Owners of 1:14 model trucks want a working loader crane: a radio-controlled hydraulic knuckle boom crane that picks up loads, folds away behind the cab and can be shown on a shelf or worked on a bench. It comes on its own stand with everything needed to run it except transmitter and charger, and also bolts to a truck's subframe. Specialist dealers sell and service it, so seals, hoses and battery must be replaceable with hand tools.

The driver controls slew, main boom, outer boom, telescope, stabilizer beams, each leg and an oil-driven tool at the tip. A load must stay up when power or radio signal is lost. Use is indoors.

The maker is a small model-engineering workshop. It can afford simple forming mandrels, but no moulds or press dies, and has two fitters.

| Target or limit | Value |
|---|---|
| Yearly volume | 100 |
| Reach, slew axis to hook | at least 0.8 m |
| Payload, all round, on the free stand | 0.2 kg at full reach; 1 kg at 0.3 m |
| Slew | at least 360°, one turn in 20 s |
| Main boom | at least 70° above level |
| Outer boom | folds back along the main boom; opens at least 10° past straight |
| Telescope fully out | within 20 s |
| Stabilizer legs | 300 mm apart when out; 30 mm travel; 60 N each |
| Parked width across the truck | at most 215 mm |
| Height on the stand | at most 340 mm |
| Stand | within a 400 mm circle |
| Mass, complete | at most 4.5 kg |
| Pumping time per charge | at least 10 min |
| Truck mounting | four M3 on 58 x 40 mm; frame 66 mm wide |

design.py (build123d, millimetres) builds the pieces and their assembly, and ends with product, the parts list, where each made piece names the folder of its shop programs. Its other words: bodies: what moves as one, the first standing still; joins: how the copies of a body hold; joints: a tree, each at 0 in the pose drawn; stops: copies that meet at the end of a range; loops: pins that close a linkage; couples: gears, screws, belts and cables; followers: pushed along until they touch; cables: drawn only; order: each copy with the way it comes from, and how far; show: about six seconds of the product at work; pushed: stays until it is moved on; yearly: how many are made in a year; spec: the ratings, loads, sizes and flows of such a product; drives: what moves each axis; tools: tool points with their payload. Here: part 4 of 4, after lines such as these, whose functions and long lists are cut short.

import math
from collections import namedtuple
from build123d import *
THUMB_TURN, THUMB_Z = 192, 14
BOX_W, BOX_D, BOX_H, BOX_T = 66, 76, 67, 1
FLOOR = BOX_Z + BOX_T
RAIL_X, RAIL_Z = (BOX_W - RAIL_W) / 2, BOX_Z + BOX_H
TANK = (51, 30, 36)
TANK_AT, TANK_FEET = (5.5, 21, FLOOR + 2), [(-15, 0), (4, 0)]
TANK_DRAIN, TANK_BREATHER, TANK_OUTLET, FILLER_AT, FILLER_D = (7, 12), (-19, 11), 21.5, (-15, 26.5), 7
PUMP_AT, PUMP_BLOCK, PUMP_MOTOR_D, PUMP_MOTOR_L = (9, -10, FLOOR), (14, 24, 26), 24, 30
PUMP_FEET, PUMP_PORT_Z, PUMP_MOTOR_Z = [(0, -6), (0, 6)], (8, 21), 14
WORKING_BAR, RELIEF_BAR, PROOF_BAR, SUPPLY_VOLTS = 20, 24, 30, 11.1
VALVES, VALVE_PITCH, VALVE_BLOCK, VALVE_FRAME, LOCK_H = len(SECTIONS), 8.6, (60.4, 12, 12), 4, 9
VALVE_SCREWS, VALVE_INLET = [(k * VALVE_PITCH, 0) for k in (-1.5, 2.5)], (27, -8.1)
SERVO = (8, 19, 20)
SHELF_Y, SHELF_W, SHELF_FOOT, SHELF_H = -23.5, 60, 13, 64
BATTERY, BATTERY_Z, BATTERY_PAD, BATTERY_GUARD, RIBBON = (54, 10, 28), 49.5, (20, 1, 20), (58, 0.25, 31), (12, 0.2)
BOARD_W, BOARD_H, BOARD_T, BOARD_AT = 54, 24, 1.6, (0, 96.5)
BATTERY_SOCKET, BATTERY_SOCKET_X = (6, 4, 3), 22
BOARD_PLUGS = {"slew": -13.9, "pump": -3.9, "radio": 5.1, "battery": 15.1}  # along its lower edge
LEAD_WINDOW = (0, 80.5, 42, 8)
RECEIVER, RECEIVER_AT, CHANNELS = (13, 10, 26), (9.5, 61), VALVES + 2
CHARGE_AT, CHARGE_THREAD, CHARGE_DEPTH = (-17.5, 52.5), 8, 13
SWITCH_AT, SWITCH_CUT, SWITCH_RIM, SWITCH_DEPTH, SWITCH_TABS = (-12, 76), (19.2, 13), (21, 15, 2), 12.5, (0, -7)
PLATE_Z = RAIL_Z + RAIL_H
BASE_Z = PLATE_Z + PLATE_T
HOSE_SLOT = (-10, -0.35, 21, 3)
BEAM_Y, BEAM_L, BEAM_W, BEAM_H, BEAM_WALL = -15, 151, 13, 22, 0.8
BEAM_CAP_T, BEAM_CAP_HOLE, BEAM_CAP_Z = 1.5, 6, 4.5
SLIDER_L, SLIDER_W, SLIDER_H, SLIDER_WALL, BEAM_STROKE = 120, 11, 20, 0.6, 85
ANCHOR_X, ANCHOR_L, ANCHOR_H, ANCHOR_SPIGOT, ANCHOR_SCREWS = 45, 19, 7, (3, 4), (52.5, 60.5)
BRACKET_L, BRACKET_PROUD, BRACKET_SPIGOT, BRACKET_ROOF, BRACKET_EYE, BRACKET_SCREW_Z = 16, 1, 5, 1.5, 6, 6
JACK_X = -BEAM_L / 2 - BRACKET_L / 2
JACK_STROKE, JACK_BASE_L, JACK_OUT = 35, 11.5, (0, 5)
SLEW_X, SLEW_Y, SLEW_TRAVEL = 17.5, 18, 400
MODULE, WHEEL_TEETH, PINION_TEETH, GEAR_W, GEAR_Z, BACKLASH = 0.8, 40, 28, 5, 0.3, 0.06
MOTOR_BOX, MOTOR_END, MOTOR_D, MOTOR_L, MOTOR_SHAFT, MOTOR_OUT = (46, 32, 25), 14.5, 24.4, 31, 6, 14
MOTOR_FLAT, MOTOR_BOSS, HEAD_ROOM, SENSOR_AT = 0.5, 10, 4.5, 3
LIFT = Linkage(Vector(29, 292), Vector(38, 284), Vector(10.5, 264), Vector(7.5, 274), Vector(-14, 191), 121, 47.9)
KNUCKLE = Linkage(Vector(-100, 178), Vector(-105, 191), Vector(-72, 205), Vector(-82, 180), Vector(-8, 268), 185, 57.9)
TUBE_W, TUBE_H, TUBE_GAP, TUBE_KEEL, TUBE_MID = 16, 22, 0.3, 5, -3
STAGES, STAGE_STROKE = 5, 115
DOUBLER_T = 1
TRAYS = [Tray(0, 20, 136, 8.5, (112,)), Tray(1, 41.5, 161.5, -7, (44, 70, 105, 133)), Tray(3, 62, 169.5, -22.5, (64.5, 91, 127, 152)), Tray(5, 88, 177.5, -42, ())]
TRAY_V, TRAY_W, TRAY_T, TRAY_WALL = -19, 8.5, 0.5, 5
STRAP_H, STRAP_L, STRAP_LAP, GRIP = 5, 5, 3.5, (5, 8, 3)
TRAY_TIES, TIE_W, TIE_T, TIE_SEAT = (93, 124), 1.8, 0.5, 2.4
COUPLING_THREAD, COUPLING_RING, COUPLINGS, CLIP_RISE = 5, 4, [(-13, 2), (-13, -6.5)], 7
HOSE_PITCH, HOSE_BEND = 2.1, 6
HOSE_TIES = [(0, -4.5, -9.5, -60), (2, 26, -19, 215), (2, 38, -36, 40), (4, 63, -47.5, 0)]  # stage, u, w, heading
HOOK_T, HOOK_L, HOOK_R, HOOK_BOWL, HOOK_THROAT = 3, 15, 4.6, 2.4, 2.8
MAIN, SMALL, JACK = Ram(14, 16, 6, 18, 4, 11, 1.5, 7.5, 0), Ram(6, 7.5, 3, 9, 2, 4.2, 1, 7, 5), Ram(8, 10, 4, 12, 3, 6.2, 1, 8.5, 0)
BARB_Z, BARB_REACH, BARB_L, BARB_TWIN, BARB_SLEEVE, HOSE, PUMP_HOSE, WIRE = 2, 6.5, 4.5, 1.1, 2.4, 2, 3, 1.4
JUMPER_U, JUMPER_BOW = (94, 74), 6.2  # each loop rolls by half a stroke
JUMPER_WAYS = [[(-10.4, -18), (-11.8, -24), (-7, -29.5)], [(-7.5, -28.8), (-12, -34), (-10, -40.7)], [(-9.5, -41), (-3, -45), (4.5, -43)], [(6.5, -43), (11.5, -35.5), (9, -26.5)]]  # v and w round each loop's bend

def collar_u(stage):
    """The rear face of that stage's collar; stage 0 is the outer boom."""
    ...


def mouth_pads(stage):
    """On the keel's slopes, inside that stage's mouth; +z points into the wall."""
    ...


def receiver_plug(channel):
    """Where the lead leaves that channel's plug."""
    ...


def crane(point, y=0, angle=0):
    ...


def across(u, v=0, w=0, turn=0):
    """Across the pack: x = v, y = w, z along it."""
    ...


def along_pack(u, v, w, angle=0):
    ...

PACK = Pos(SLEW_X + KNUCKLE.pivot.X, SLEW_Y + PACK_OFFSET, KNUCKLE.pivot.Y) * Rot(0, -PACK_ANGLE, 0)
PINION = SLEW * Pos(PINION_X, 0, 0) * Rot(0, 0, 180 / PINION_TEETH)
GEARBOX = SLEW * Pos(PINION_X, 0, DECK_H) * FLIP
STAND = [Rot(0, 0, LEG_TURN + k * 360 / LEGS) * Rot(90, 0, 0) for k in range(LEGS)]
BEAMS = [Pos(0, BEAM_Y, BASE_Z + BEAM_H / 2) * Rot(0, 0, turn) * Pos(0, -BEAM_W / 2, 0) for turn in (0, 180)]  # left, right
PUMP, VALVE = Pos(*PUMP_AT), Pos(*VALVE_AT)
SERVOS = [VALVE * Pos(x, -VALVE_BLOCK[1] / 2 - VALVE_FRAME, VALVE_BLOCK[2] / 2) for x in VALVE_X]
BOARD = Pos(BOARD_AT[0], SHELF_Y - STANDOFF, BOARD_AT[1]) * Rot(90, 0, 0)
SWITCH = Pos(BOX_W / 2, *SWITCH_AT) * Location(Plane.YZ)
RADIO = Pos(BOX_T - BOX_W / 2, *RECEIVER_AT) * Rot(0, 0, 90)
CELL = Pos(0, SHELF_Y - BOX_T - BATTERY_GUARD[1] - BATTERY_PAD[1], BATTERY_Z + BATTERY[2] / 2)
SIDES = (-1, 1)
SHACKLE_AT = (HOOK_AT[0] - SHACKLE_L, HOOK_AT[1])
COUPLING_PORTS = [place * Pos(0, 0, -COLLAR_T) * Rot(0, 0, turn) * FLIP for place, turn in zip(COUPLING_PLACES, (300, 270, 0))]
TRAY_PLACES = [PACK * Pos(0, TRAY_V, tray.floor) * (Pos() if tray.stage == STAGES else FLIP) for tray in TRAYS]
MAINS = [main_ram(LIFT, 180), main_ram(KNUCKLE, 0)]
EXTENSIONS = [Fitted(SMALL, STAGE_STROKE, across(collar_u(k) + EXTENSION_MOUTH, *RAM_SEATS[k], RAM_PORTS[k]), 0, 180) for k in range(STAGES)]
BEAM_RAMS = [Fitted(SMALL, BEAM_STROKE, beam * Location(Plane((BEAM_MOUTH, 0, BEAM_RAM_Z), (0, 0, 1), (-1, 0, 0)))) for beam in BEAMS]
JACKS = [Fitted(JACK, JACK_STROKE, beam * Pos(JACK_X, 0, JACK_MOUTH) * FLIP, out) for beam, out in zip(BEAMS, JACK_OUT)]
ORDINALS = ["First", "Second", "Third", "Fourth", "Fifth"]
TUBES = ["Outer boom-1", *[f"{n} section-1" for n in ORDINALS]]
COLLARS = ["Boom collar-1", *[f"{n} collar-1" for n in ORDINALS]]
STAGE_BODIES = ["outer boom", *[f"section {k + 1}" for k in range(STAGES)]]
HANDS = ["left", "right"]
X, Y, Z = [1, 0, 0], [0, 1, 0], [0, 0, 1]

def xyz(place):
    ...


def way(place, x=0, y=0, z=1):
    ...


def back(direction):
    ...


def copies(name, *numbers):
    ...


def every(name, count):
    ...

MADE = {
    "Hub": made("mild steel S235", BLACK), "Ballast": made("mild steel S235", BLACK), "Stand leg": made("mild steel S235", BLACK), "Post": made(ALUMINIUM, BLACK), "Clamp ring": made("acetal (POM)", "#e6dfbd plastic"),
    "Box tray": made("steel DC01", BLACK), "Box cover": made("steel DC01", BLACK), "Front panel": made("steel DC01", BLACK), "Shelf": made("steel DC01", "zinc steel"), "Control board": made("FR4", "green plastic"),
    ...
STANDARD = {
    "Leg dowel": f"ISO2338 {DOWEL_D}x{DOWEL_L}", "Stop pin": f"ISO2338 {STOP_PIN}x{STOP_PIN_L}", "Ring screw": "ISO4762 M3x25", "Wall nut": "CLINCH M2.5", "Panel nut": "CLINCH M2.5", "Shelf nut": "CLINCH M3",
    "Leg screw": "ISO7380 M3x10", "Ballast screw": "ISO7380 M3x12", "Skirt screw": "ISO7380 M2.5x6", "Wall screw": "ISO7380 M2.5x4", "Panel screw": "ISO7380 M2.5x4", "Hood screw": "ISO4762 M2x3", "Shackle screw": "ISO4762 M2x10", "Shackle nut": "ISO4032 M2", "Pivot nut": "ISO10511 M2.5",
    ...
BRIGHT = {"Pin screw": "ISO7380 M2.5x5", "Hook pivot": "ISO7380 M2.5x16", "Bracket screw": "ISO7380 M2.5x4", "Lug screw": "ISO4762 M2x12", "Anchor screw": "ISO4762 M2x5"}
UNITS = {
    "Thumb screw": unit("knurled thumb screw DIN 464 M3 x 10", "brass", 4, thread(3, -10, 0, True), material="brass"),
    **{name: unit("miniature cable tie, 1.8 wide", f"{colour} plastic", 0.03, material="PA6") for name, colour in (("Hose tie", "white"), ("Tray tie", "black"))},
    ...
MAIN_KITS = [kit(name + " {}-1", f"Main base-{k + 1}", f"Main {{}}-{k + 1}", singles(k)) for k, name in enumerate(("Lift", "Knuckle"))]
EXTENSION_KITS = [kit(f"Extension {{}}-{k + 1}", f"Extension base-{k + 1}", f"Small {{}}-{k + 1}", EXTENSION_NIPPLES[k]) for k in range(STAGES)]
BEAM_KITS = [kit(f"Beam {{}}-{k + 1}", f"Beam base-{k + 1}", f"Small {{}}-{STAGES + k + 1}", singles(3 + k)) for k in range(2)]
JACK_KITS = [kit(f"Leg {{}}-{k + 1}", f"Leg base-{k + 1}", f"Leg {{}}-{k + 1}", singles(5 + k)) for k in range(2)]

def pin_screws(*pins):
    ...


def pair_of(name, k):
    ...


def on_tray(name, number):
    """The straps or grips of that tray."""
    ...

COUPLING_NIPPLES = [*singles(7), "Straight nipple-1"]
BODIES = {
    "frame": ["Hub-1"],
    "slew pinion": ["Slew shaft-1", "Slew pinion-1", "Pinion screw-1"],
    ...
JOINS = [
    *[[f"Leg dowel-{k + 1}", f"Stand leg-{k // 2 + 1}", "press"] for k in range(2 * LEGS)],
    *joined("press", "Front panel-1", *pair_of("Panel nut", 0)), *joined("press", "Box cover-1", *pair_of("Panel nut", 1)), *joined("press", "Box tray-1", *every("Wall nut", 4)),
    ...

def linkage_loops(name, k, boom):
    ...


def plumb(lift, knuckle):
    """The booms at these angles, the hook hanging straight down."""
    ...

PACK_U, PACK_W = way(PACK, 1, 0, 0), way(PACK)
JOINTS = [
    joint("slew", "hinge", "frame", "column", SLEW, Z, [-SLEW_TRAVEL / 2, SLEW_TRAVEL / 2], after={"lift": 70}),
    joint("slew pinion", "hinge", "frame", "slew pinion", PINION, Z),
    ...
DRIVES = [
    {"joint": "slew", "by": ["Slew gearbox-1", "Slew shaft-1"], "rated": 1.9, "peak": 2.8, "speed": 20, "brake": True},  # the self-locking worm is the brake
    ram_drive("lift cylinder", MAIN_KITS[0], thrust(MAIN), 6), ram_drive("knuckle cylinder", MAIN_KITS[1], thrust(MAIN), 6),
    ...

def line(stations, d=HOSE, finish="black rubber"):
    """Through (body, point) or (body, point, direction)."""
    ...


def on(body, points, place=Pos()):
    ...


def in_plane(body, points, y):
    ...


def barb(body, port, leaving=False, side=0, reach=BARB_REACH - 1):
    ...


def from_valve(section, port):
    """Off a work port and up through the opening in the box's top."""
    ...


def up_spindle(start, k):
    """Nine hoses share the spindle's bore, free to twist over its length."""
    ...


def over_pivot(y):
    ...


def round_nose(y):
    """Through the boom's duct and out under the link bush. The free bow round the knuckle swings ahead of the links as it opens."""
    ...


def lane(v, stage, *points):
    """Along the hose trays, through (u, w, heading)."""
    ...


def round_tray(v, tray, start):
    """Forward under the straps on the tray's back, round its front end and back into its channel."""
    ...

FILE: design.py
def tool_hose(k):
    """A core of the flat three-core hose to the tip. Behind each tray it turns in a loop onto the next, whose straps hold it.

    As that tray runs out, the loop rolls after it at half its speed and peels the hose out of the open channel; going in, it lays it back.
    The trays part by 115, 230 and 230, so the loops roll 58, 115 and 115, and have 143, 143 and 120 to go to the channels' front ends.
    """
    y, v, side = (k - 1) * HOSE_PITCH, TRAY_V + (1 - k) * HOSE_PITCH, TUBE_W / 2 + DOUBLER_T + HOSE_PITCH / 2
    start = from_valve("tool", k) if k < 2 else [("frame", Pos(*TANK_AT) * Pos(*TANK_DRAIN, TANK[2] + BARB_L - 1), Z), ("frame", (11.5, 30.5, RAIL_Z - 1), Z)]
    feed = [*up_spindle(start, (7, 8, 1)[k]), *over_pivot(y), *round_nose(y), *on("knuckle links", [(0, side + 1, y - 11)], PACK),
            *on("outer boom", [(32, side, y - 1.5), (66, side, y - 1.5), (80 - y, side - 1.5, 6 + y / 2), (88 - y, 0, 12), (96 - y, v + 5, 12.5)], PACK)]
    ties, floor = [tie[1:] for tie in HOSE_TIES], TRAYS[3].floor + TRAY_T + HOSE / 2
    trays = [*round_tray(v, TRAYS[0], TRAYS[0].straps[0] - STRAP_L / 2), *lane(v, 0, (TRAYS[0].rear, 7, 180), (6, 7, 180), (-5.5, -4.5, -90), ties[0], (10, -16.5, 0)),
             *round_tray(v, TRAYS[1], TRAYS[1].rear), *lane(v, 2, (44, -10.2, 180), ties[1], (20, -30, -90), (28.5, -39.5, 0), ties[2]),
             *round_tray(v, TRAYS[2], TRAYS[2].rear), *lane(v, 4, (56, -25.7, 180), (50, -32, -90), (52.5, -41.5, -55), ties[3]), *lane(v, STAGES, (TRAYS[3].rear, floor, 0), (TRAY_TIES[1] + 2, floor, 0))]
    tip, port = STAGE_BODIES[-1], COUPLING_PORTS[k]
    if k == 2:
        return line([*feed, *trays, (tip, PACK * Pos(148, v, floor + 0.5)), (tip, port * Pos(0, 0, BARB_Z + BARB_L - 1), PACK_U)])
    rise, across_to = collar_u(STAGES) - BARB_Z, (-10, COUPLINGS[1][0])[k]
    riser = [(tip, PACK * Pos(145, v, -34 + k)), (tip, PACK * Pos(rise - 9, across_to - 1.5, -31.5)), (tip, PACK * Pos(rise, across_to, -22), PACK_W)]
    return line([*feed, *trays, *riser, barb(tip, port)])


def extension_feed(k):
    """To the first cylinder: its base, then its gland."""
    y, ram = -(2 + k) * HOSE_PITCH, EXTENSIONS[0]
    ahead = on("outer boom", [(3, 3.5, -19), (3, -5.3, -19.3)] if k == 0 else [(7, 3, -20), (12, -8.5, -17), (24, -6.5, -15.2), (112, -6.5, -15.2)], PACK)
    end = barb("outer boom", ram.base_port, reach=1 - BARB_REACH) if k == 0 else barb("outer boom", ram.gland_port, side=-BARB_TWIN)
    return line([*up_spindle(from_valve("extensions", k), 6 - k), *over_pivot(y), *round_nose(y), *ahead, end])


def jumper(k, gland):
    """A rolling loop from one extension cylinder to the next."""
    ports = [ram.gland_port if gland else ram.base_port for ram in EXTENSIONS[k : k + 2]]
    body, out, (entry, apex, leave) = STAGE_BODIES[k + gland], 1 - 2 * gland, JUMPER_WAYS[k]
    sides = (-out * BARB_TWIN if gland or k else 0, out * BARB_TWIN if k < STAGES - 2 else 0)
    at = lambda bow, point: PACK * Pos(JUMPER_U[gland] + 4 * k - out * bow, *point)
    bend = [(body, at(JUMPER_BOW, entry), way(PACK, out, 0, 0)), (body, at(0, apex)), (body, at(JUMPER_BOW, leave), way(PACK, -out, 0, 0))]
    return line([barb(STAGE_BODIES[k], ports[0], True, sides[0]), *bend, barb(STAGE_BODIES[k + 1], ports[1], side=sides[1])])

def lift_hose(k):
    ram = MAINS[0]
    bend = [(-1, 187), (8, 200), (12, 210), (4.5, 215)] if k == 0 else [(5, 200), (13, 226)]
    return line([*up_spindle(from_valve("lift", k), 4 - k), *[("column", crane(Vector(p), (4 if k else -4) * (n < 3 - 2 * k))) for n, p in enumerate(bend)], barb("lift barrel", (ram.base_port, ram.gland_port)[k])])


def knuckle_hose(k):
    y, ram = (2 + k) * HOSE_PITCH, MAINS[1]
    under_floor = in_plane("main boom", [(-4, 286)], 2) if k == 0 else [*in_plane("main boom", [(-4, 286), (-18, 273)], y), *in_plane("main boom", [(-40, 252)], 3)]
    route = over_pivot(y)[:7] + under_floor
    return line([*up_spindle(from_valve("knuckle", k), 2 * k), *route, barb("knuckle barrel", (ram.base_port, ram.gland_port)[k])])


def through_plate(section, port, place):
    """Up through that place in the base plate's slot, behind the beam."""
    x, y = HOSE_SLOT[0] + (place - 3.5) * HOSE_PITCH, HOSE_SLOT[1]
    return [*from_valve(section, port), ("frame", (x, 14, RAIL_Z + 7), back(Y)), ("frame", (x, y, PLATE_Z - 1), Z), ("frame", (x, y, BASE_Z + 6), Z)]


def onto_beam(section, port, place):
    *start, (_, (x, y, _), _) = through_plate(section, port, place)
    return [*start, ("frame", (x, y, BEAM_TOP - 4), Z), ("frame", (x, y - 7, BEAM_TOP + 3.3), back(Y))]


def beam_hose(k, gland):
    """Over the top, slantwise over the front, or along the back, and in through the tube's cap."""
    ram, top, end, side = BEAM_RAMS[k], BEAM_H / 2 + HOSE_PITCH / 2, BEAM_L / 2, HOSE * (0.5 - gland)
    start = (through_plate if k else onto_beam)("beams", 2 * gland + k, 2 - 2 * k + gland)
    if k:
        outside = [(26, -7.7, 4 - side), (end - 2, -7.7, 4 - side), (end + 6, -5, 4 - side), (end + 7.5, side - 1, BEAM_CAP_Z)]
    elif gland:
        outside = [(14, -3, top), (30, -7.6, top - 1), (70, -7.7, -1), (end + 4, -6, -2), (end + 8, side, 1)]
    else:
        outside = [(24, -3.5, top), (end - 4, 3 * side, top), (end + 3, 2 * side, top + 2), (end + 8, side, top - 2.5)]
    inside = [(end + BEAM_CAP_T, side, BEAM_CAP_Z), (ANCHOR_X + ANCHOR_L, side, BEAM_CAP_Z)] + ([(ANCHOR_X - 4, 0, 6.5), (0, 0, 3)] if gland else [])
    return line([*start, *on("frame", outside + inside, BEAMS[k]), barb("frame", ram.gland_port if gland else ram.base_port)])


def leg_hose(k, gland):
    """Its loop on the beam pays out as the stabilizer runs out."""
    body, ram, top, y = f"{HANDS[k]} beam", JACKS[k], BEAM_H / 2 + HOSE_PITCH / 2, (gland - 0.5) * HOSE_PITCH
    loop = on("frame", [(28, 11.5 + y, top), (50 - 3 * y, 12.6 + y, top), (56.5 - 3 * y, 6.3 + y, top), (50 - 3 * y, y, top), (32, y, top)], BEAMS[k])
    behind = (BEAM_W / 2 + HOSE_PITCH / 2 + k * BRACKET_PROUD) * (1 - 2 * k)
    down = on(body, [(-BEAM_L / 2 + 18, y, top), (-BEAM_L / 2 + 6, y, top), (-BEAM_L / 2 - 4, behind, top), (JACK_X + 4, behind, 2), (JACK_X, behind, -18), (JACK_X + 4, 0.7 * behind, -31)], BEAMS[k]) if gland else []
    return line([*onto_beam(f"{HANDS[k]} leg", gland, 4 + 2 * k + gland), *loop, *down, barb(body, ram.gland_port if gland else ram.base_port)])


def from_board(plug, pole):
    """Out of a plug on the board's lower edge, and back through the shelf."""
    x = BOARD_PLUGS[plug] + pole
    return [("frame", BOARD * Pos(x, 2 - BOARD_H / 2, BOARD_T + 2.5), back(Z)), ("frame", (x, SHELF_Y - 3, LEAD_WINDOW[1] - 0.5), Y), ("frame", (x, SHELF_Y + 1, LEAD_WINDOW[1] - 1))]


def to_slew_motor(pin, lane, end):
    """Over the servos, round the left rail's end and in under the hood."""
    way_up = [(lane - 15, -19.5, 90), (lane - 15, -18.5, 104), (lane - 14, -8, 108.5), (lane - 13, -2, 109)]
    return [*from_board("slew", pin), *on("frame", [*way_up, (-18, 22, 121.5 + lane), (-22, 38, 120 + lane), (-33, 42, 120 + lane), (-56, 24, 123 + lane)]), ("frame", GEARBOX * Pos(end[0], end[1], 2), Z), ("frame", GEARBOX * Pos(*end), Z)]


def to_receiver(start, channel):
    """Along the shelf, back under the valve bank, and into a plug from behind."""
    plug, z = RADIO * Pos(receiver_plug(channel)), 76 + 1.2 * (channel % 3)
    x, y = -29.5 + 2.5 * (channel // 3), plug.position.Y + 4 + 0.3 * channel
    return [*start, ("frame", (x, -12, z), Y), ("frame", (x, y - 5, z), Y), ("frame", (x, y, (z + plug.position.Z) / 2), back(Z)), ("frame", plug, back(Y))]


def from_charge_socket(pole):
    x, y = BOX_W / 2 - CHARGE_DEPTH + 2, CHARGE_AT[0] - 2 * pole
    return [("frame", (x, y, CHARGE_AT[1] + 2), Z), ("frame", (x - 2.5, y - 1.5, 66), Z), ("frame", (x - 3.5, y - 1.5, 72), Z)]


def core(pole, stations):
    return line(stations, WIRE, "red plastic" if pole < 0 else "black plastic")


BEAM_TOP, SWITCH_TAB_END, PUMP_BARB = BASE_Z + BEAM_H, -SWITCH_DEPTH - 6, PUMP_BLOCK[0] / 2 + BARB_L - 1
CELL_END = CELL.position + Vector(BATTERY_SOCKET_X, -BATTERY[1] / 2, BATTERY[2] / 2 + BATTERY_SOCKET[2] - 1)
SLEW_TAG, PUMP_TAG = MOTOR_END - MOTOR_BOX[0] - MOTOR_L - 1.5, -PUMP_BLOCK[0] / 2 - PUMP_MOTOR_L - 1.5
# Supply rails, all in the box:
#   11.1 V, 2.5 A: battery and its plug, main switch, plug J1, 3 A fuse on the control board. The charge socket, for 12.6 V and 0.3 A, lies before the switch.
#     Pump motor, 1.6 A: transistor Q1 with its diode, plug J2. Slew motor, 0.3 A, limited to 0.5 A: bridge U3, plug J3.
#   5 V, 2 A: converter U1, for the pulse decoder U2, the slew motor's Hall sensor (plug J3) and, through plug J4, the receiver and its seven valve servos.
#     Two leads join J4 to the receiver: the slew channel's signal, and the pump channel's with ground and 5 V.
#     U2 starts with both motors off. The stop ring ends the slew; U2 cuts the slew motor when the sensor's pulses cease there.
#     On loss of signal the motors stop and the valves centre. The main switch cuts motors and servos, and with the pump at rest all lock valves shut.
#   Oil, 20 bar: tank, pump, valve bank, lock valves. Each leg has its own section; the two beams share one, and so do the extensions.
CABLES = [
    *[lift_hose(k) for k in (0, 1)], *[knuckle_hose(k) for k in (0, 1)], *[extension_feed(k) for k in (0, 1)], *[tool_hose(k) for k in (0, 1, 2)],
    *[jumper(k, gland) for k in range(STAGES - 1) for gland in (0, 1)],
    *[hose(k, gland) for hose in (beam_hose, leg_hose) for k in (0, 1) for gland in (0, 1)],
    line([("frame", Pos(*TANK_AT) * Pos(TANK_OUTLET, 1 - TANK[1] / 2 - BARB_L, FLOOR + PUMP_PORT_Z[0] - TANK_AT[2]), back(Y)), ("frame", PUMP * Pos(PUMP_BARB, 3, PUMP_PORT_Z[0]), back(X))], PUMP_HOSE),
    line([("frame", PUMP * Pos(PUMP_BARB, 3, PUMP_PORT_Z[1]), X), ("frame", (27.5, -1, 67), Y), ("frame", VALVE * Pos(*VALVE_INLET, -8), Z), ("frame", VALVE * Pos(*VALVE_INLET, 1 - BARB_L), Z)], PUMP_HOSE),
    core(-1, [("frame", CELL_END + Vector(-1, 0, 0), Z), *on("frame", [(17.5, -27.5, 82.5), (12, -24, 80), (10, -20.5, 77)]), ("frame", SWITCH * Pos(SWITCH_TABS[1], 0, SWITCH_TAB_END), X)]),
    core(-1, [*from_board("battery", -1.25), *on("frame", [(9, -18, 80), (8.5, -13.5, 77)]), ("frame", SWITCH * Pos(SWITCH_TABS[0], 0, SWITCH_TAB_END), X)]),
    core(1, [*from_board("battery", 1.25)[:1], ("frame", CELL_END + Vector(-3, -3.5, 3)), ("frame", CELL_END + Vector(1, -1, 0), back(Z))]),
    core(-1, [*from_charge_socket(-1), ("frame", SWITCH * Pos(SWITCH_TABS[1], -1.5, SWITCH_TAB_END + 2), Z)]),
    core(1, [*from_charge_socket(1), *on("frame", [(18, -22.3, 78.5), (17.5, -25.5, 81.5)]), ("frame", CELL_END + Vector(1, 1, 0), back(Z))]),
    *[core(pole, [*from_board("pump", pole), *on("frame", [(-20, -16 + 4 * pole, 78), (-29, -10 + 7.5 * pole, 74)]), ("frame", PUMP * Pos(PUMP_TAG, pole * PUMP_MOTOR_D / 3, PUMP_MOTOR_Z + 1), back(Z))]) for pole in SIDES],
    *[core(pole, to_slew_motor(pole - 3, pole, (SLEW_TAG, pole * MOTOR_D / 3, 1 - MOTOR_BOX[2] / 2))) for pole in SIDES],
    line(to_slew_motor(2, 3, (SLEW_TAG - SENSOR_AT / 2, 0, -2)), WIRE, "grey plastic"),
    *[line(to_receiver([*from_board("radio", pole), ("frame", (-12, -18.5 - pole, 78), back(X))], channel), WIRE, "grey plastic") for pole, channel in ((-2, CHANNELS - 2), (0, CHANNELS - 1))],
    *[line(to_receiver([("frame", servo * Pos(0, -SERVO[1], -3), back(Y)), ("frame", servo * Pos(0, -SERVO[1] - 3.5, -7), back(Z)), ("frame", (-24, -19, 76 + k / 2))], k), 1, "orange plastic") for k, servo in enumerate(SERVOS)],
    line([("frame", RADIO * Pos(-4, -1.5, RECEIVER[2] / 2), Z), *on("frame", [(-31.2, 3, 81), (-31.2, 3.5, 102), (-25, 3.5, 107.5), (-19, 1, 112), (-12, -8, 116), (-10, -30, 114)])], 1, "grey plastic"),  # aerial
]


def put(names, direction=None, travel=15, **more):
    return {"put": [names] if isinstance(names, str) else names, **({"from": direction, "travel": travel} if direction else {}), **more}


def aside(name, steps, direction=None, travel=15, **more):
    """Built on the bench, then brought in."""
    return [{"group": name, "steps": steps}, put(f"@{name}", direction, travel, **more)]


def screw_in(names, places, travel=10):
    return [put(name, way(place), travel) for name, place in zip(names, places)]


def cylinder_steps(k, ram, nipples=True, anchor=None):
    axis = way(ram.mouth)
    return [put(k.barrel), put(k.base, back(axis), 6), *([put(anchor, back(axis), 6)] if anchor else []),
            *aside(f"{k.rod} with piston", [put(k.piston), put(k.piston_seal, back(axis), 6), put(k.rod, axis, 8)], axis, ram.stroke + 10),
            *aside(f"{k.gland} with seal", [put(k.gland), put(k.rod_seal, back(axis), 12)], axis, 35),
            *(screw_in([k.base_nipple, k.gland_nipple], [ram.base_port, ram.gland_port]) if nipples else [])]


def main_cylinder(k):
    return [*cylinder_steps(MAIN_KITS[k], MAINS[k]), put(f"Rod eye-{k + 1}", way(MAINS[k].mouth), 8)]


def screw_pin(*pins):
    return [put(pin_screws(*pins)[::2], back(Y), 8), put(pin_screws(*pins)[1::2], Y, 8)]


def long_links(name, first, pins):
    near, far = every(name, 2)
    return [put(copies("Link pin", first, first + 1), Y, 35), put(near, back(Y), 5), put(far, Y, 5), *screw_pin(*pins)]


def strap_steps(k):
    outward = way(TRAY_PLACES[k], 0, 0, -1)
    return [put(on_tray("Hose strap", k), outward, 6), put(on_tray("Hose grip", k), PACK_U, 6)] if TRAYS[k].straps else []


def stage_steps(k):
    steps, tube = [put(TUBES[k]), put(COLLARS[k], PACK_U, 12)], across(0, 0, TUBE_MID)
    if k == 0:
        steps += [put("Foot plate-1", Y, 5), put(["Rear guard-1", "Side strip-1", *every("Tray stay", 2)], back(Y), 5), put("Knuckle arm-1", Y, 10), put("Pivot bush-3", Y, 22), put("First tray-1", back(Y), 5), *strap_steps(0)]
    if k == STAGES:
        steps += [put("Hook cheek-1", back(Y), 5), put("Hook cheek-2", Y, 5)]
    if k:
        steps += [put(name, back(PACK_W), 3) for name in pair_of("Tail pad", k - 1)]
    if k < STAGES:
        steps += [put(name, path=[way(tube * pad, 0, 0, -0.6), way(PACK, 10, 0, 0)]) for name, pad in zip(pair_of("Mouth pad", k), mouth_pads(k))]
    return steps


def extension_steps(k, aside_by):
    """Its rod goes through both collars, and its nose into the first."""
    ram, names = EXTENSIONS[k], EXTENSION_KITS[k]
    path = [way(PACK, -4, 0, 0), way(PACK, 0, 0.7, 0), way(PACK, -4.5, 0, 0), way(PACK, 0, *aside_by)]
    return [*aside(f"extension cylinder {k + 1}", [*cylinder_steps(names, ram, False), put(f"Jam nut-{k + 1}", PACK_U, 12)], path=path),
            put(pair_of("Rod clip", k), back(PACK_W), 6), *screw_in([names.base_nipple, names.gland_nipple], [ram.base_port, ram.gland_port], 6)]


def tray_steps(k, direction):
    tray = [put(f"{ORDINALS[k]} tray-1"), put(f"Tray doubler-{k}", way(TRAY_PLACES[k], 0, 0, -1), 3), *strap_steps(k)]
    return [*aside(f"tray {k + 1}", tray, direction, 12), put(pair_of("Tray screw", k - 1), back(PACK_W), 5)]


def stabilizer_steps(k):
    out, beam = way(BEAMS[k], -1, 0, 0), BEAMS[k]
    ram = cylinder_steps(BEAM_KITS[k], BEAM_RAMS[k], anchor=f"Beam anchor-{k + 1}")
    slider = [put(f"Stabilizer beam-{k + 1}"), put(f"Leg bracket-{k + 1}", out, 8), *aside(f"{HANDS[k]} beam cylinder", ram, back(out), SLIDER_L + 5), put(f"Rod pin-{k + 1}", Y, 12),
              *aside(f"{HANDS[k]} leg cylinder", [*cylinder_steps(JACK_KITS[k], JACKS[k], False), put(JACK_KITS[k].gland_nipple, back(out), 6)], back(Z), 25),
              put(f"Bracket screw-{k + 1}", way(beam, 0, -1, 0), 6), put(JACK_KITS[k].base_nipple, Z, 6)]
    return [*aside(f"{HANDS[k]} stabilizer", slider, out, BEAM_L), put(copies("Anchor screw", 2 * k + 1, 2 * k + 2), way(beam, 0, -1, 0), 8)]


PACK_STEPS = [
    *stage_steps(0),
    *[step for k in range(1, STAGES + 1) for step in aside(STAGE_BODIES[k], stage_steps(k), PACK_U, 170)],
    *extension_steps(STAGES - 1, (25, 0)), *[step for k in range(STAGES - 1) for step in extension_steps(k, (0, -25))],
    *tray_steps(1, back(Y)), *tray_steps(2, back(Y)), *tray_steps(3, back(PACK_W)),
    put([*every("Tool coupling", 2), "Brass coupling-1"], PACK_U, 12), *screw_in(COUPLING_NIPPLES, COUPLING_PORTS, 3),
    *aside("hook", [put("Hook-1"), put("Shackle plate-1", back(Y), 5), put("Shackle plate-2", Y, 5), put("Shackle screw-1", back(Y), 12), put("Shackle nut-1", Y, 5), put("Hook sleeve-1", Y, 10)], PACK_W, 10), put("Hook pivot-1", back(Y), 18), put("Pivot nut-1", Y, 6),
]
BOOM_STEPS = [
    put("Main boom-1"), put("Boom floor-1", way(MAINS[1].mouth, -1, 0, 0), 30), put("Boom cap-1", Z, 5), put("Link bush-2", Y, 28), put(every("Spacer", 2), way(MAINS[1].mouth, -1, 0, 0), 20),
    *aside("knuckle cylinder", main_cylinder(1), way(MAINS[1].mouth, -1, 0, 0), 30), put("Boom pin-3", Y, 25), *screw_pin(7),
    *aside("lift couplers", [put("Pivot bush-2"), put("Lift coupler-1", back(Y), 4), put("Lift coupler-2", Y, 4)], back(Z), 15), put("Boom pin-2", Y, 25), *screw_pin(2),
    put(every("Knuckle coupler", 2), back(Z), 20), *long_links("Knuckle link", 3, (5, 6)),
]
UPPER_STEPS = [
    put("Column back-1"), put("Column cheek-1", back(Y), 5), put("Column cheek-2", Y, 5), put("Column foot-1", back(Z), 5), put(["Pivot bush-1", "Link bush-1"], Y, 28), put("Spindle-1", back(Z), 5), put(every("Foot screw", 4), Z, 8),
    put("Hose bush-1", Z, 7), put("Hose bush-2", back(Z), 7),
    *aside("lift cylinder", main_cylinder(0), path=[way(MAINS[0].mouth, 0, 0, 18), [-50, 0, 0]]), put("Column pin-1", Y, 25), *screw_pin(0),
    *aside("main boom", BOOM_STEPS, Z, 40), put("Boom pin-1", Y, 25), *screw_pin(1), *long_links("Lift link", 1, (3, 4)),
    *aside("pack", PACK_STEPS, path=[[0, 0, -30], [0, -40, 0]]), put("Knuckle pin-1", Y, 25), put("Pin clip-1", back(Z), 10),
    put("Coupler pin-1", Y, 24), put("Coupler clip-1", back(Z), 10),
]
CRANE_STEPS = [
    put("Slew housing-1"), put("Upper bush-1", Z, 12), put("Lower bush-1", back(Z), 18), put("Stop ring-1", back(Z), 10),
    put(["Slew gearbox-1", "Slew motor-1", "Slew shaft-1"], Z, 20), put(every("Motor screw", 4), back(Z), 14), put("Slew pinion-1", back(Z), 14), put("Pinion screw-1", way(PINION, 1, 0, 0), 5),
    put("Motor hood-1", Z, 36), put(every("Hood screw", 2), Y, 6),
    put("Housing lid-1", Z, 5), put(every("Lid screw", 4), Z, 8), put("Thrust washer-1", Z, 5),
    *aside("upper works", UPPER_STEPS, Z, 60), put("Key-1", path=[[2.5, 0, 0], [0, 0, -8]]), *aside("slew wheel", [put("Slew wheel-1"), put("Stop pin-1", Z, 6)], back(Z), 12), put("Spindle nut-1", back(Z), 6),
    *aside("base plate", [put("Base plate-1"), put("Dummy tank-1", Z, 5), put("Dummy tank lid-1", Z, 5)], back(Z), 40), put(every("Housing screw", 4), back(Z), 10),
    *aside("base beam", [put("Beam tube-1"), put("Beam tube-2", Y, 5), put("Beam cap-1", X, 5), put("Beam cap-2", back(X), 5), put(copies("Beam lug", 1, 2), back(Y), 5), put(copies("Beam lug", 3, 4), Y, 5),
                         put(every("Beam eye", 2), back(Z), 3), put("Boom rest-1", Z, 3), put("Grommet-1", X, 4), put("Grommet-2", back(X), 4), *stabilizer_steps(0), *stabilizer_steps(1)], back(Y), 60),
    put(every("Lug screw", 4), back(Z), 14), put(every("Rail", 2), back(Z), 5), *aside("cover", [put("Box cover-1"), put(pair_of("Panel nut", 1), back(Y), 4)], back(Z), 5),
    put(every("Rail washer", 4), back(Z), 4), put(every("Rail screw", 4), back(Z), 22),
]
SHELF_STEPS = [put("Shelf-1"), put(every("Shelf nut", 2), Z, 4), put(every("Standoff", 4), Y, 6), put("Control board-1", back(Y), 5), put(every("Board screw", 4), back(Y), 8), put("Battery guard-2", back(Y), 5), put("Battery pad-1", back(Y), 5)]
BOX_STEPS = [
    put("Box tray-1"), put(pair_of("Wall nut", 0), X, 4), put(pair_of("Wall nut", 1), back(X), 4), put(every("Post", 4), back(Z), 5), put(every("Floor screw", 4), Z, 8),
    put("Charge socket-1", X, 15), put("Socket nut-1", back(X), 15), put("Receiver-1", X, 5), put("Oil tank-1", Y, 40), put("Pump-1", Z, 70), put(every("Unit screw", 4), back(Z), 8),
    put(["Valve bank-1", "Lock valves-1", *every("Valve servo", VALVES)], Z, 32), put(every("Valve screw", 2), Z, 27),
    *aside("shelf", SHELF_STEPS, back(Y), 20), put(every("Shelf screw", 2), back(Z), 8), put("Main switch-1", X, 25),
]
ORDER = [
    put("Hub-1"),
    *[step for k, leg in enumerate(STAND) for step in (*aside(f"stand leg {k + 1}", [put(f"Stand leg-{k + 1}"), put(copies("Leg dowel", 2 * k + 1, 2 * k + 2), way(leg), 10)], way(leg, 1, 0, 0), 30), put(f"Leg screw-{k + 1}", way(leg), 12))],
    put("Ballast-1", Z, 10), put(every("Ballast screw", 2), Z, 14),
    *aside("power pack", BOX_STEPS, Z, 10), put("Clamp ring-1", back(Z), 5), put(every("Ring sleeve", 4), back(Z), 12), put(every("Ring screw", 4), back(Z), 28), put("Thumb screw-1", way(Rot(0, 0, THUMB_TURN), 1, 0, 0), 12),
    *aside("crane", CRANE_STEPS, Z, 70), *aside("battery", [put("Battery-1"), put("Pull ribbon-1", back(X), 32)], back(Y), 15),
    *aside("front", [put("Front panel-1"), put(pair_of("Panel nut", 0), back(X), 4), put("Battery guard-1", Y, 5)], back(Y), 15), put(pair_of("Panel screw", 0), X, 6),
    *[step for k, s in enumerate(SIDES) for step in (put(f"Rail skirt-{k + 1}", [s, 0, 0], 5), put([*pair_of("Skirt screw", k), *pair_of("Wall screw", k)], [s, 0, 0], 8))],
    put([*every("Hose tie", len(HOSE_TIES)), *every("Tray tie", len(TRAY_TIES))], in_place="tied"),
    put("Back panel-1", Y, 5), put(pair_of("Panel screw", 1), Y, 6),  # last, once the hoses are on the valves and bled
]


def extended(out):
    return {f"extension {k + 1}": out for k in range(STAGES)}


product = {
    "name": "Radio-controlled hydraulic knuckle boom crane, 1:14",
    "yearly": 100,
    "pieces": {
        **{name: {"folder": name.lower().replace(" ", "_"), **piece} for name, piece in MADE.items()},
        **{name: {"bought": size} for name, size in STANDARD.items()},
        **{name: {"bought": size, "finish": "stainless steel"} for name, size in BRIGHT.items()},
        **UNITS,
    },
    "bodies": BODIES,
    "joins": JOINS,
    "joints": JOINTS,
    "loops": [*linkage_loops("lift", LIFT, "main boom"), *linkage_loops("knuckle", KNUCKLE, "outer boom")],
    "couples": [{"follows": "slew pinion", "drive": "slew", "ratio": -WHEEL_TEETH / PINION_TEETH, "between": ["Slew pinion-1", "Slew wheel-1"]}],
    "followers": [{"joint": "stop ring", "between": ["Stop ring-1", "Stop pin-1"], "pushed": True}],
    "stops": [*[{"joint": name, "at": k.travel, "between": [names.piston, names.gland]} for name, k, names in zip(("lift", "knuckle"), (LIFT, KNUCKLE), MAIN_KITS)],
              {"joint": "lift", "at": 0, "between": ["Rear guard-1", "Boom rest-1"]},
              *[{"joint": "slew", "at": side * SLEW_TRAVEL / 2, "between": ["Stop ring-1", "Slew housing-1"]} for side in SIDES]],
    "drives": DRIVES,
    "tools": [{"on": "Hook-1", "at": xyz(along_pack(SHACKLE_AT[0] - HOOK_L, 0, SHACKLE_AT[1])), "payload_kg": 0.2}],
    "cables": CABLES,
    "order": ORDER,
    "show": [
        {"move": {"left beam": BEAM_STROKE, "right beam": BEAM_STROKE}, "seconds": 0.6},
        {"move": {"left leg": JACK_STROKE, "right leg": JACK_STROKE - JACK_OUT[1], "lift": 95}, "seconds": 1.2},
        {"move": {**plumb(95, 130), "slew": 30}, "seconds": 1.3},
        {"move": {**extended(70), **plumb(80, 130)}, "seconds": 1.1},
        {"move": {**plumb(110, 130), "slew": 195}, "seconds": 1.4},
        {"move": {**extended(15), **plumb(85, 110)}, "seconds": 1},
    ],
    "spec": {
        "grams": 4350,  # calculated: crane with its hoses 2.55 kg, stand with its power pack 1.3 kg, ballast 0.5 kg
        "volts": SUPPLY_VOLTS,
        "loads": [{"in": k.barrel, "bar": PROOF_BAR} for k in (MAIN_KITS[0], EXTENSION_KITS[0], JACK_KITS[0])],
        "flows": [{"of": "oil", "bar": WORKING_BAR, "in": xyz(ram.gland_port * Pos(BARB_REACH - 1, 0, BARB_Z)), "out": xyz(ram.mouth * Pos((MAIN.rod + MAIN.bore) / 4, 0, -10)), "bore": 0.4} for ram in MAINS],
    },
}
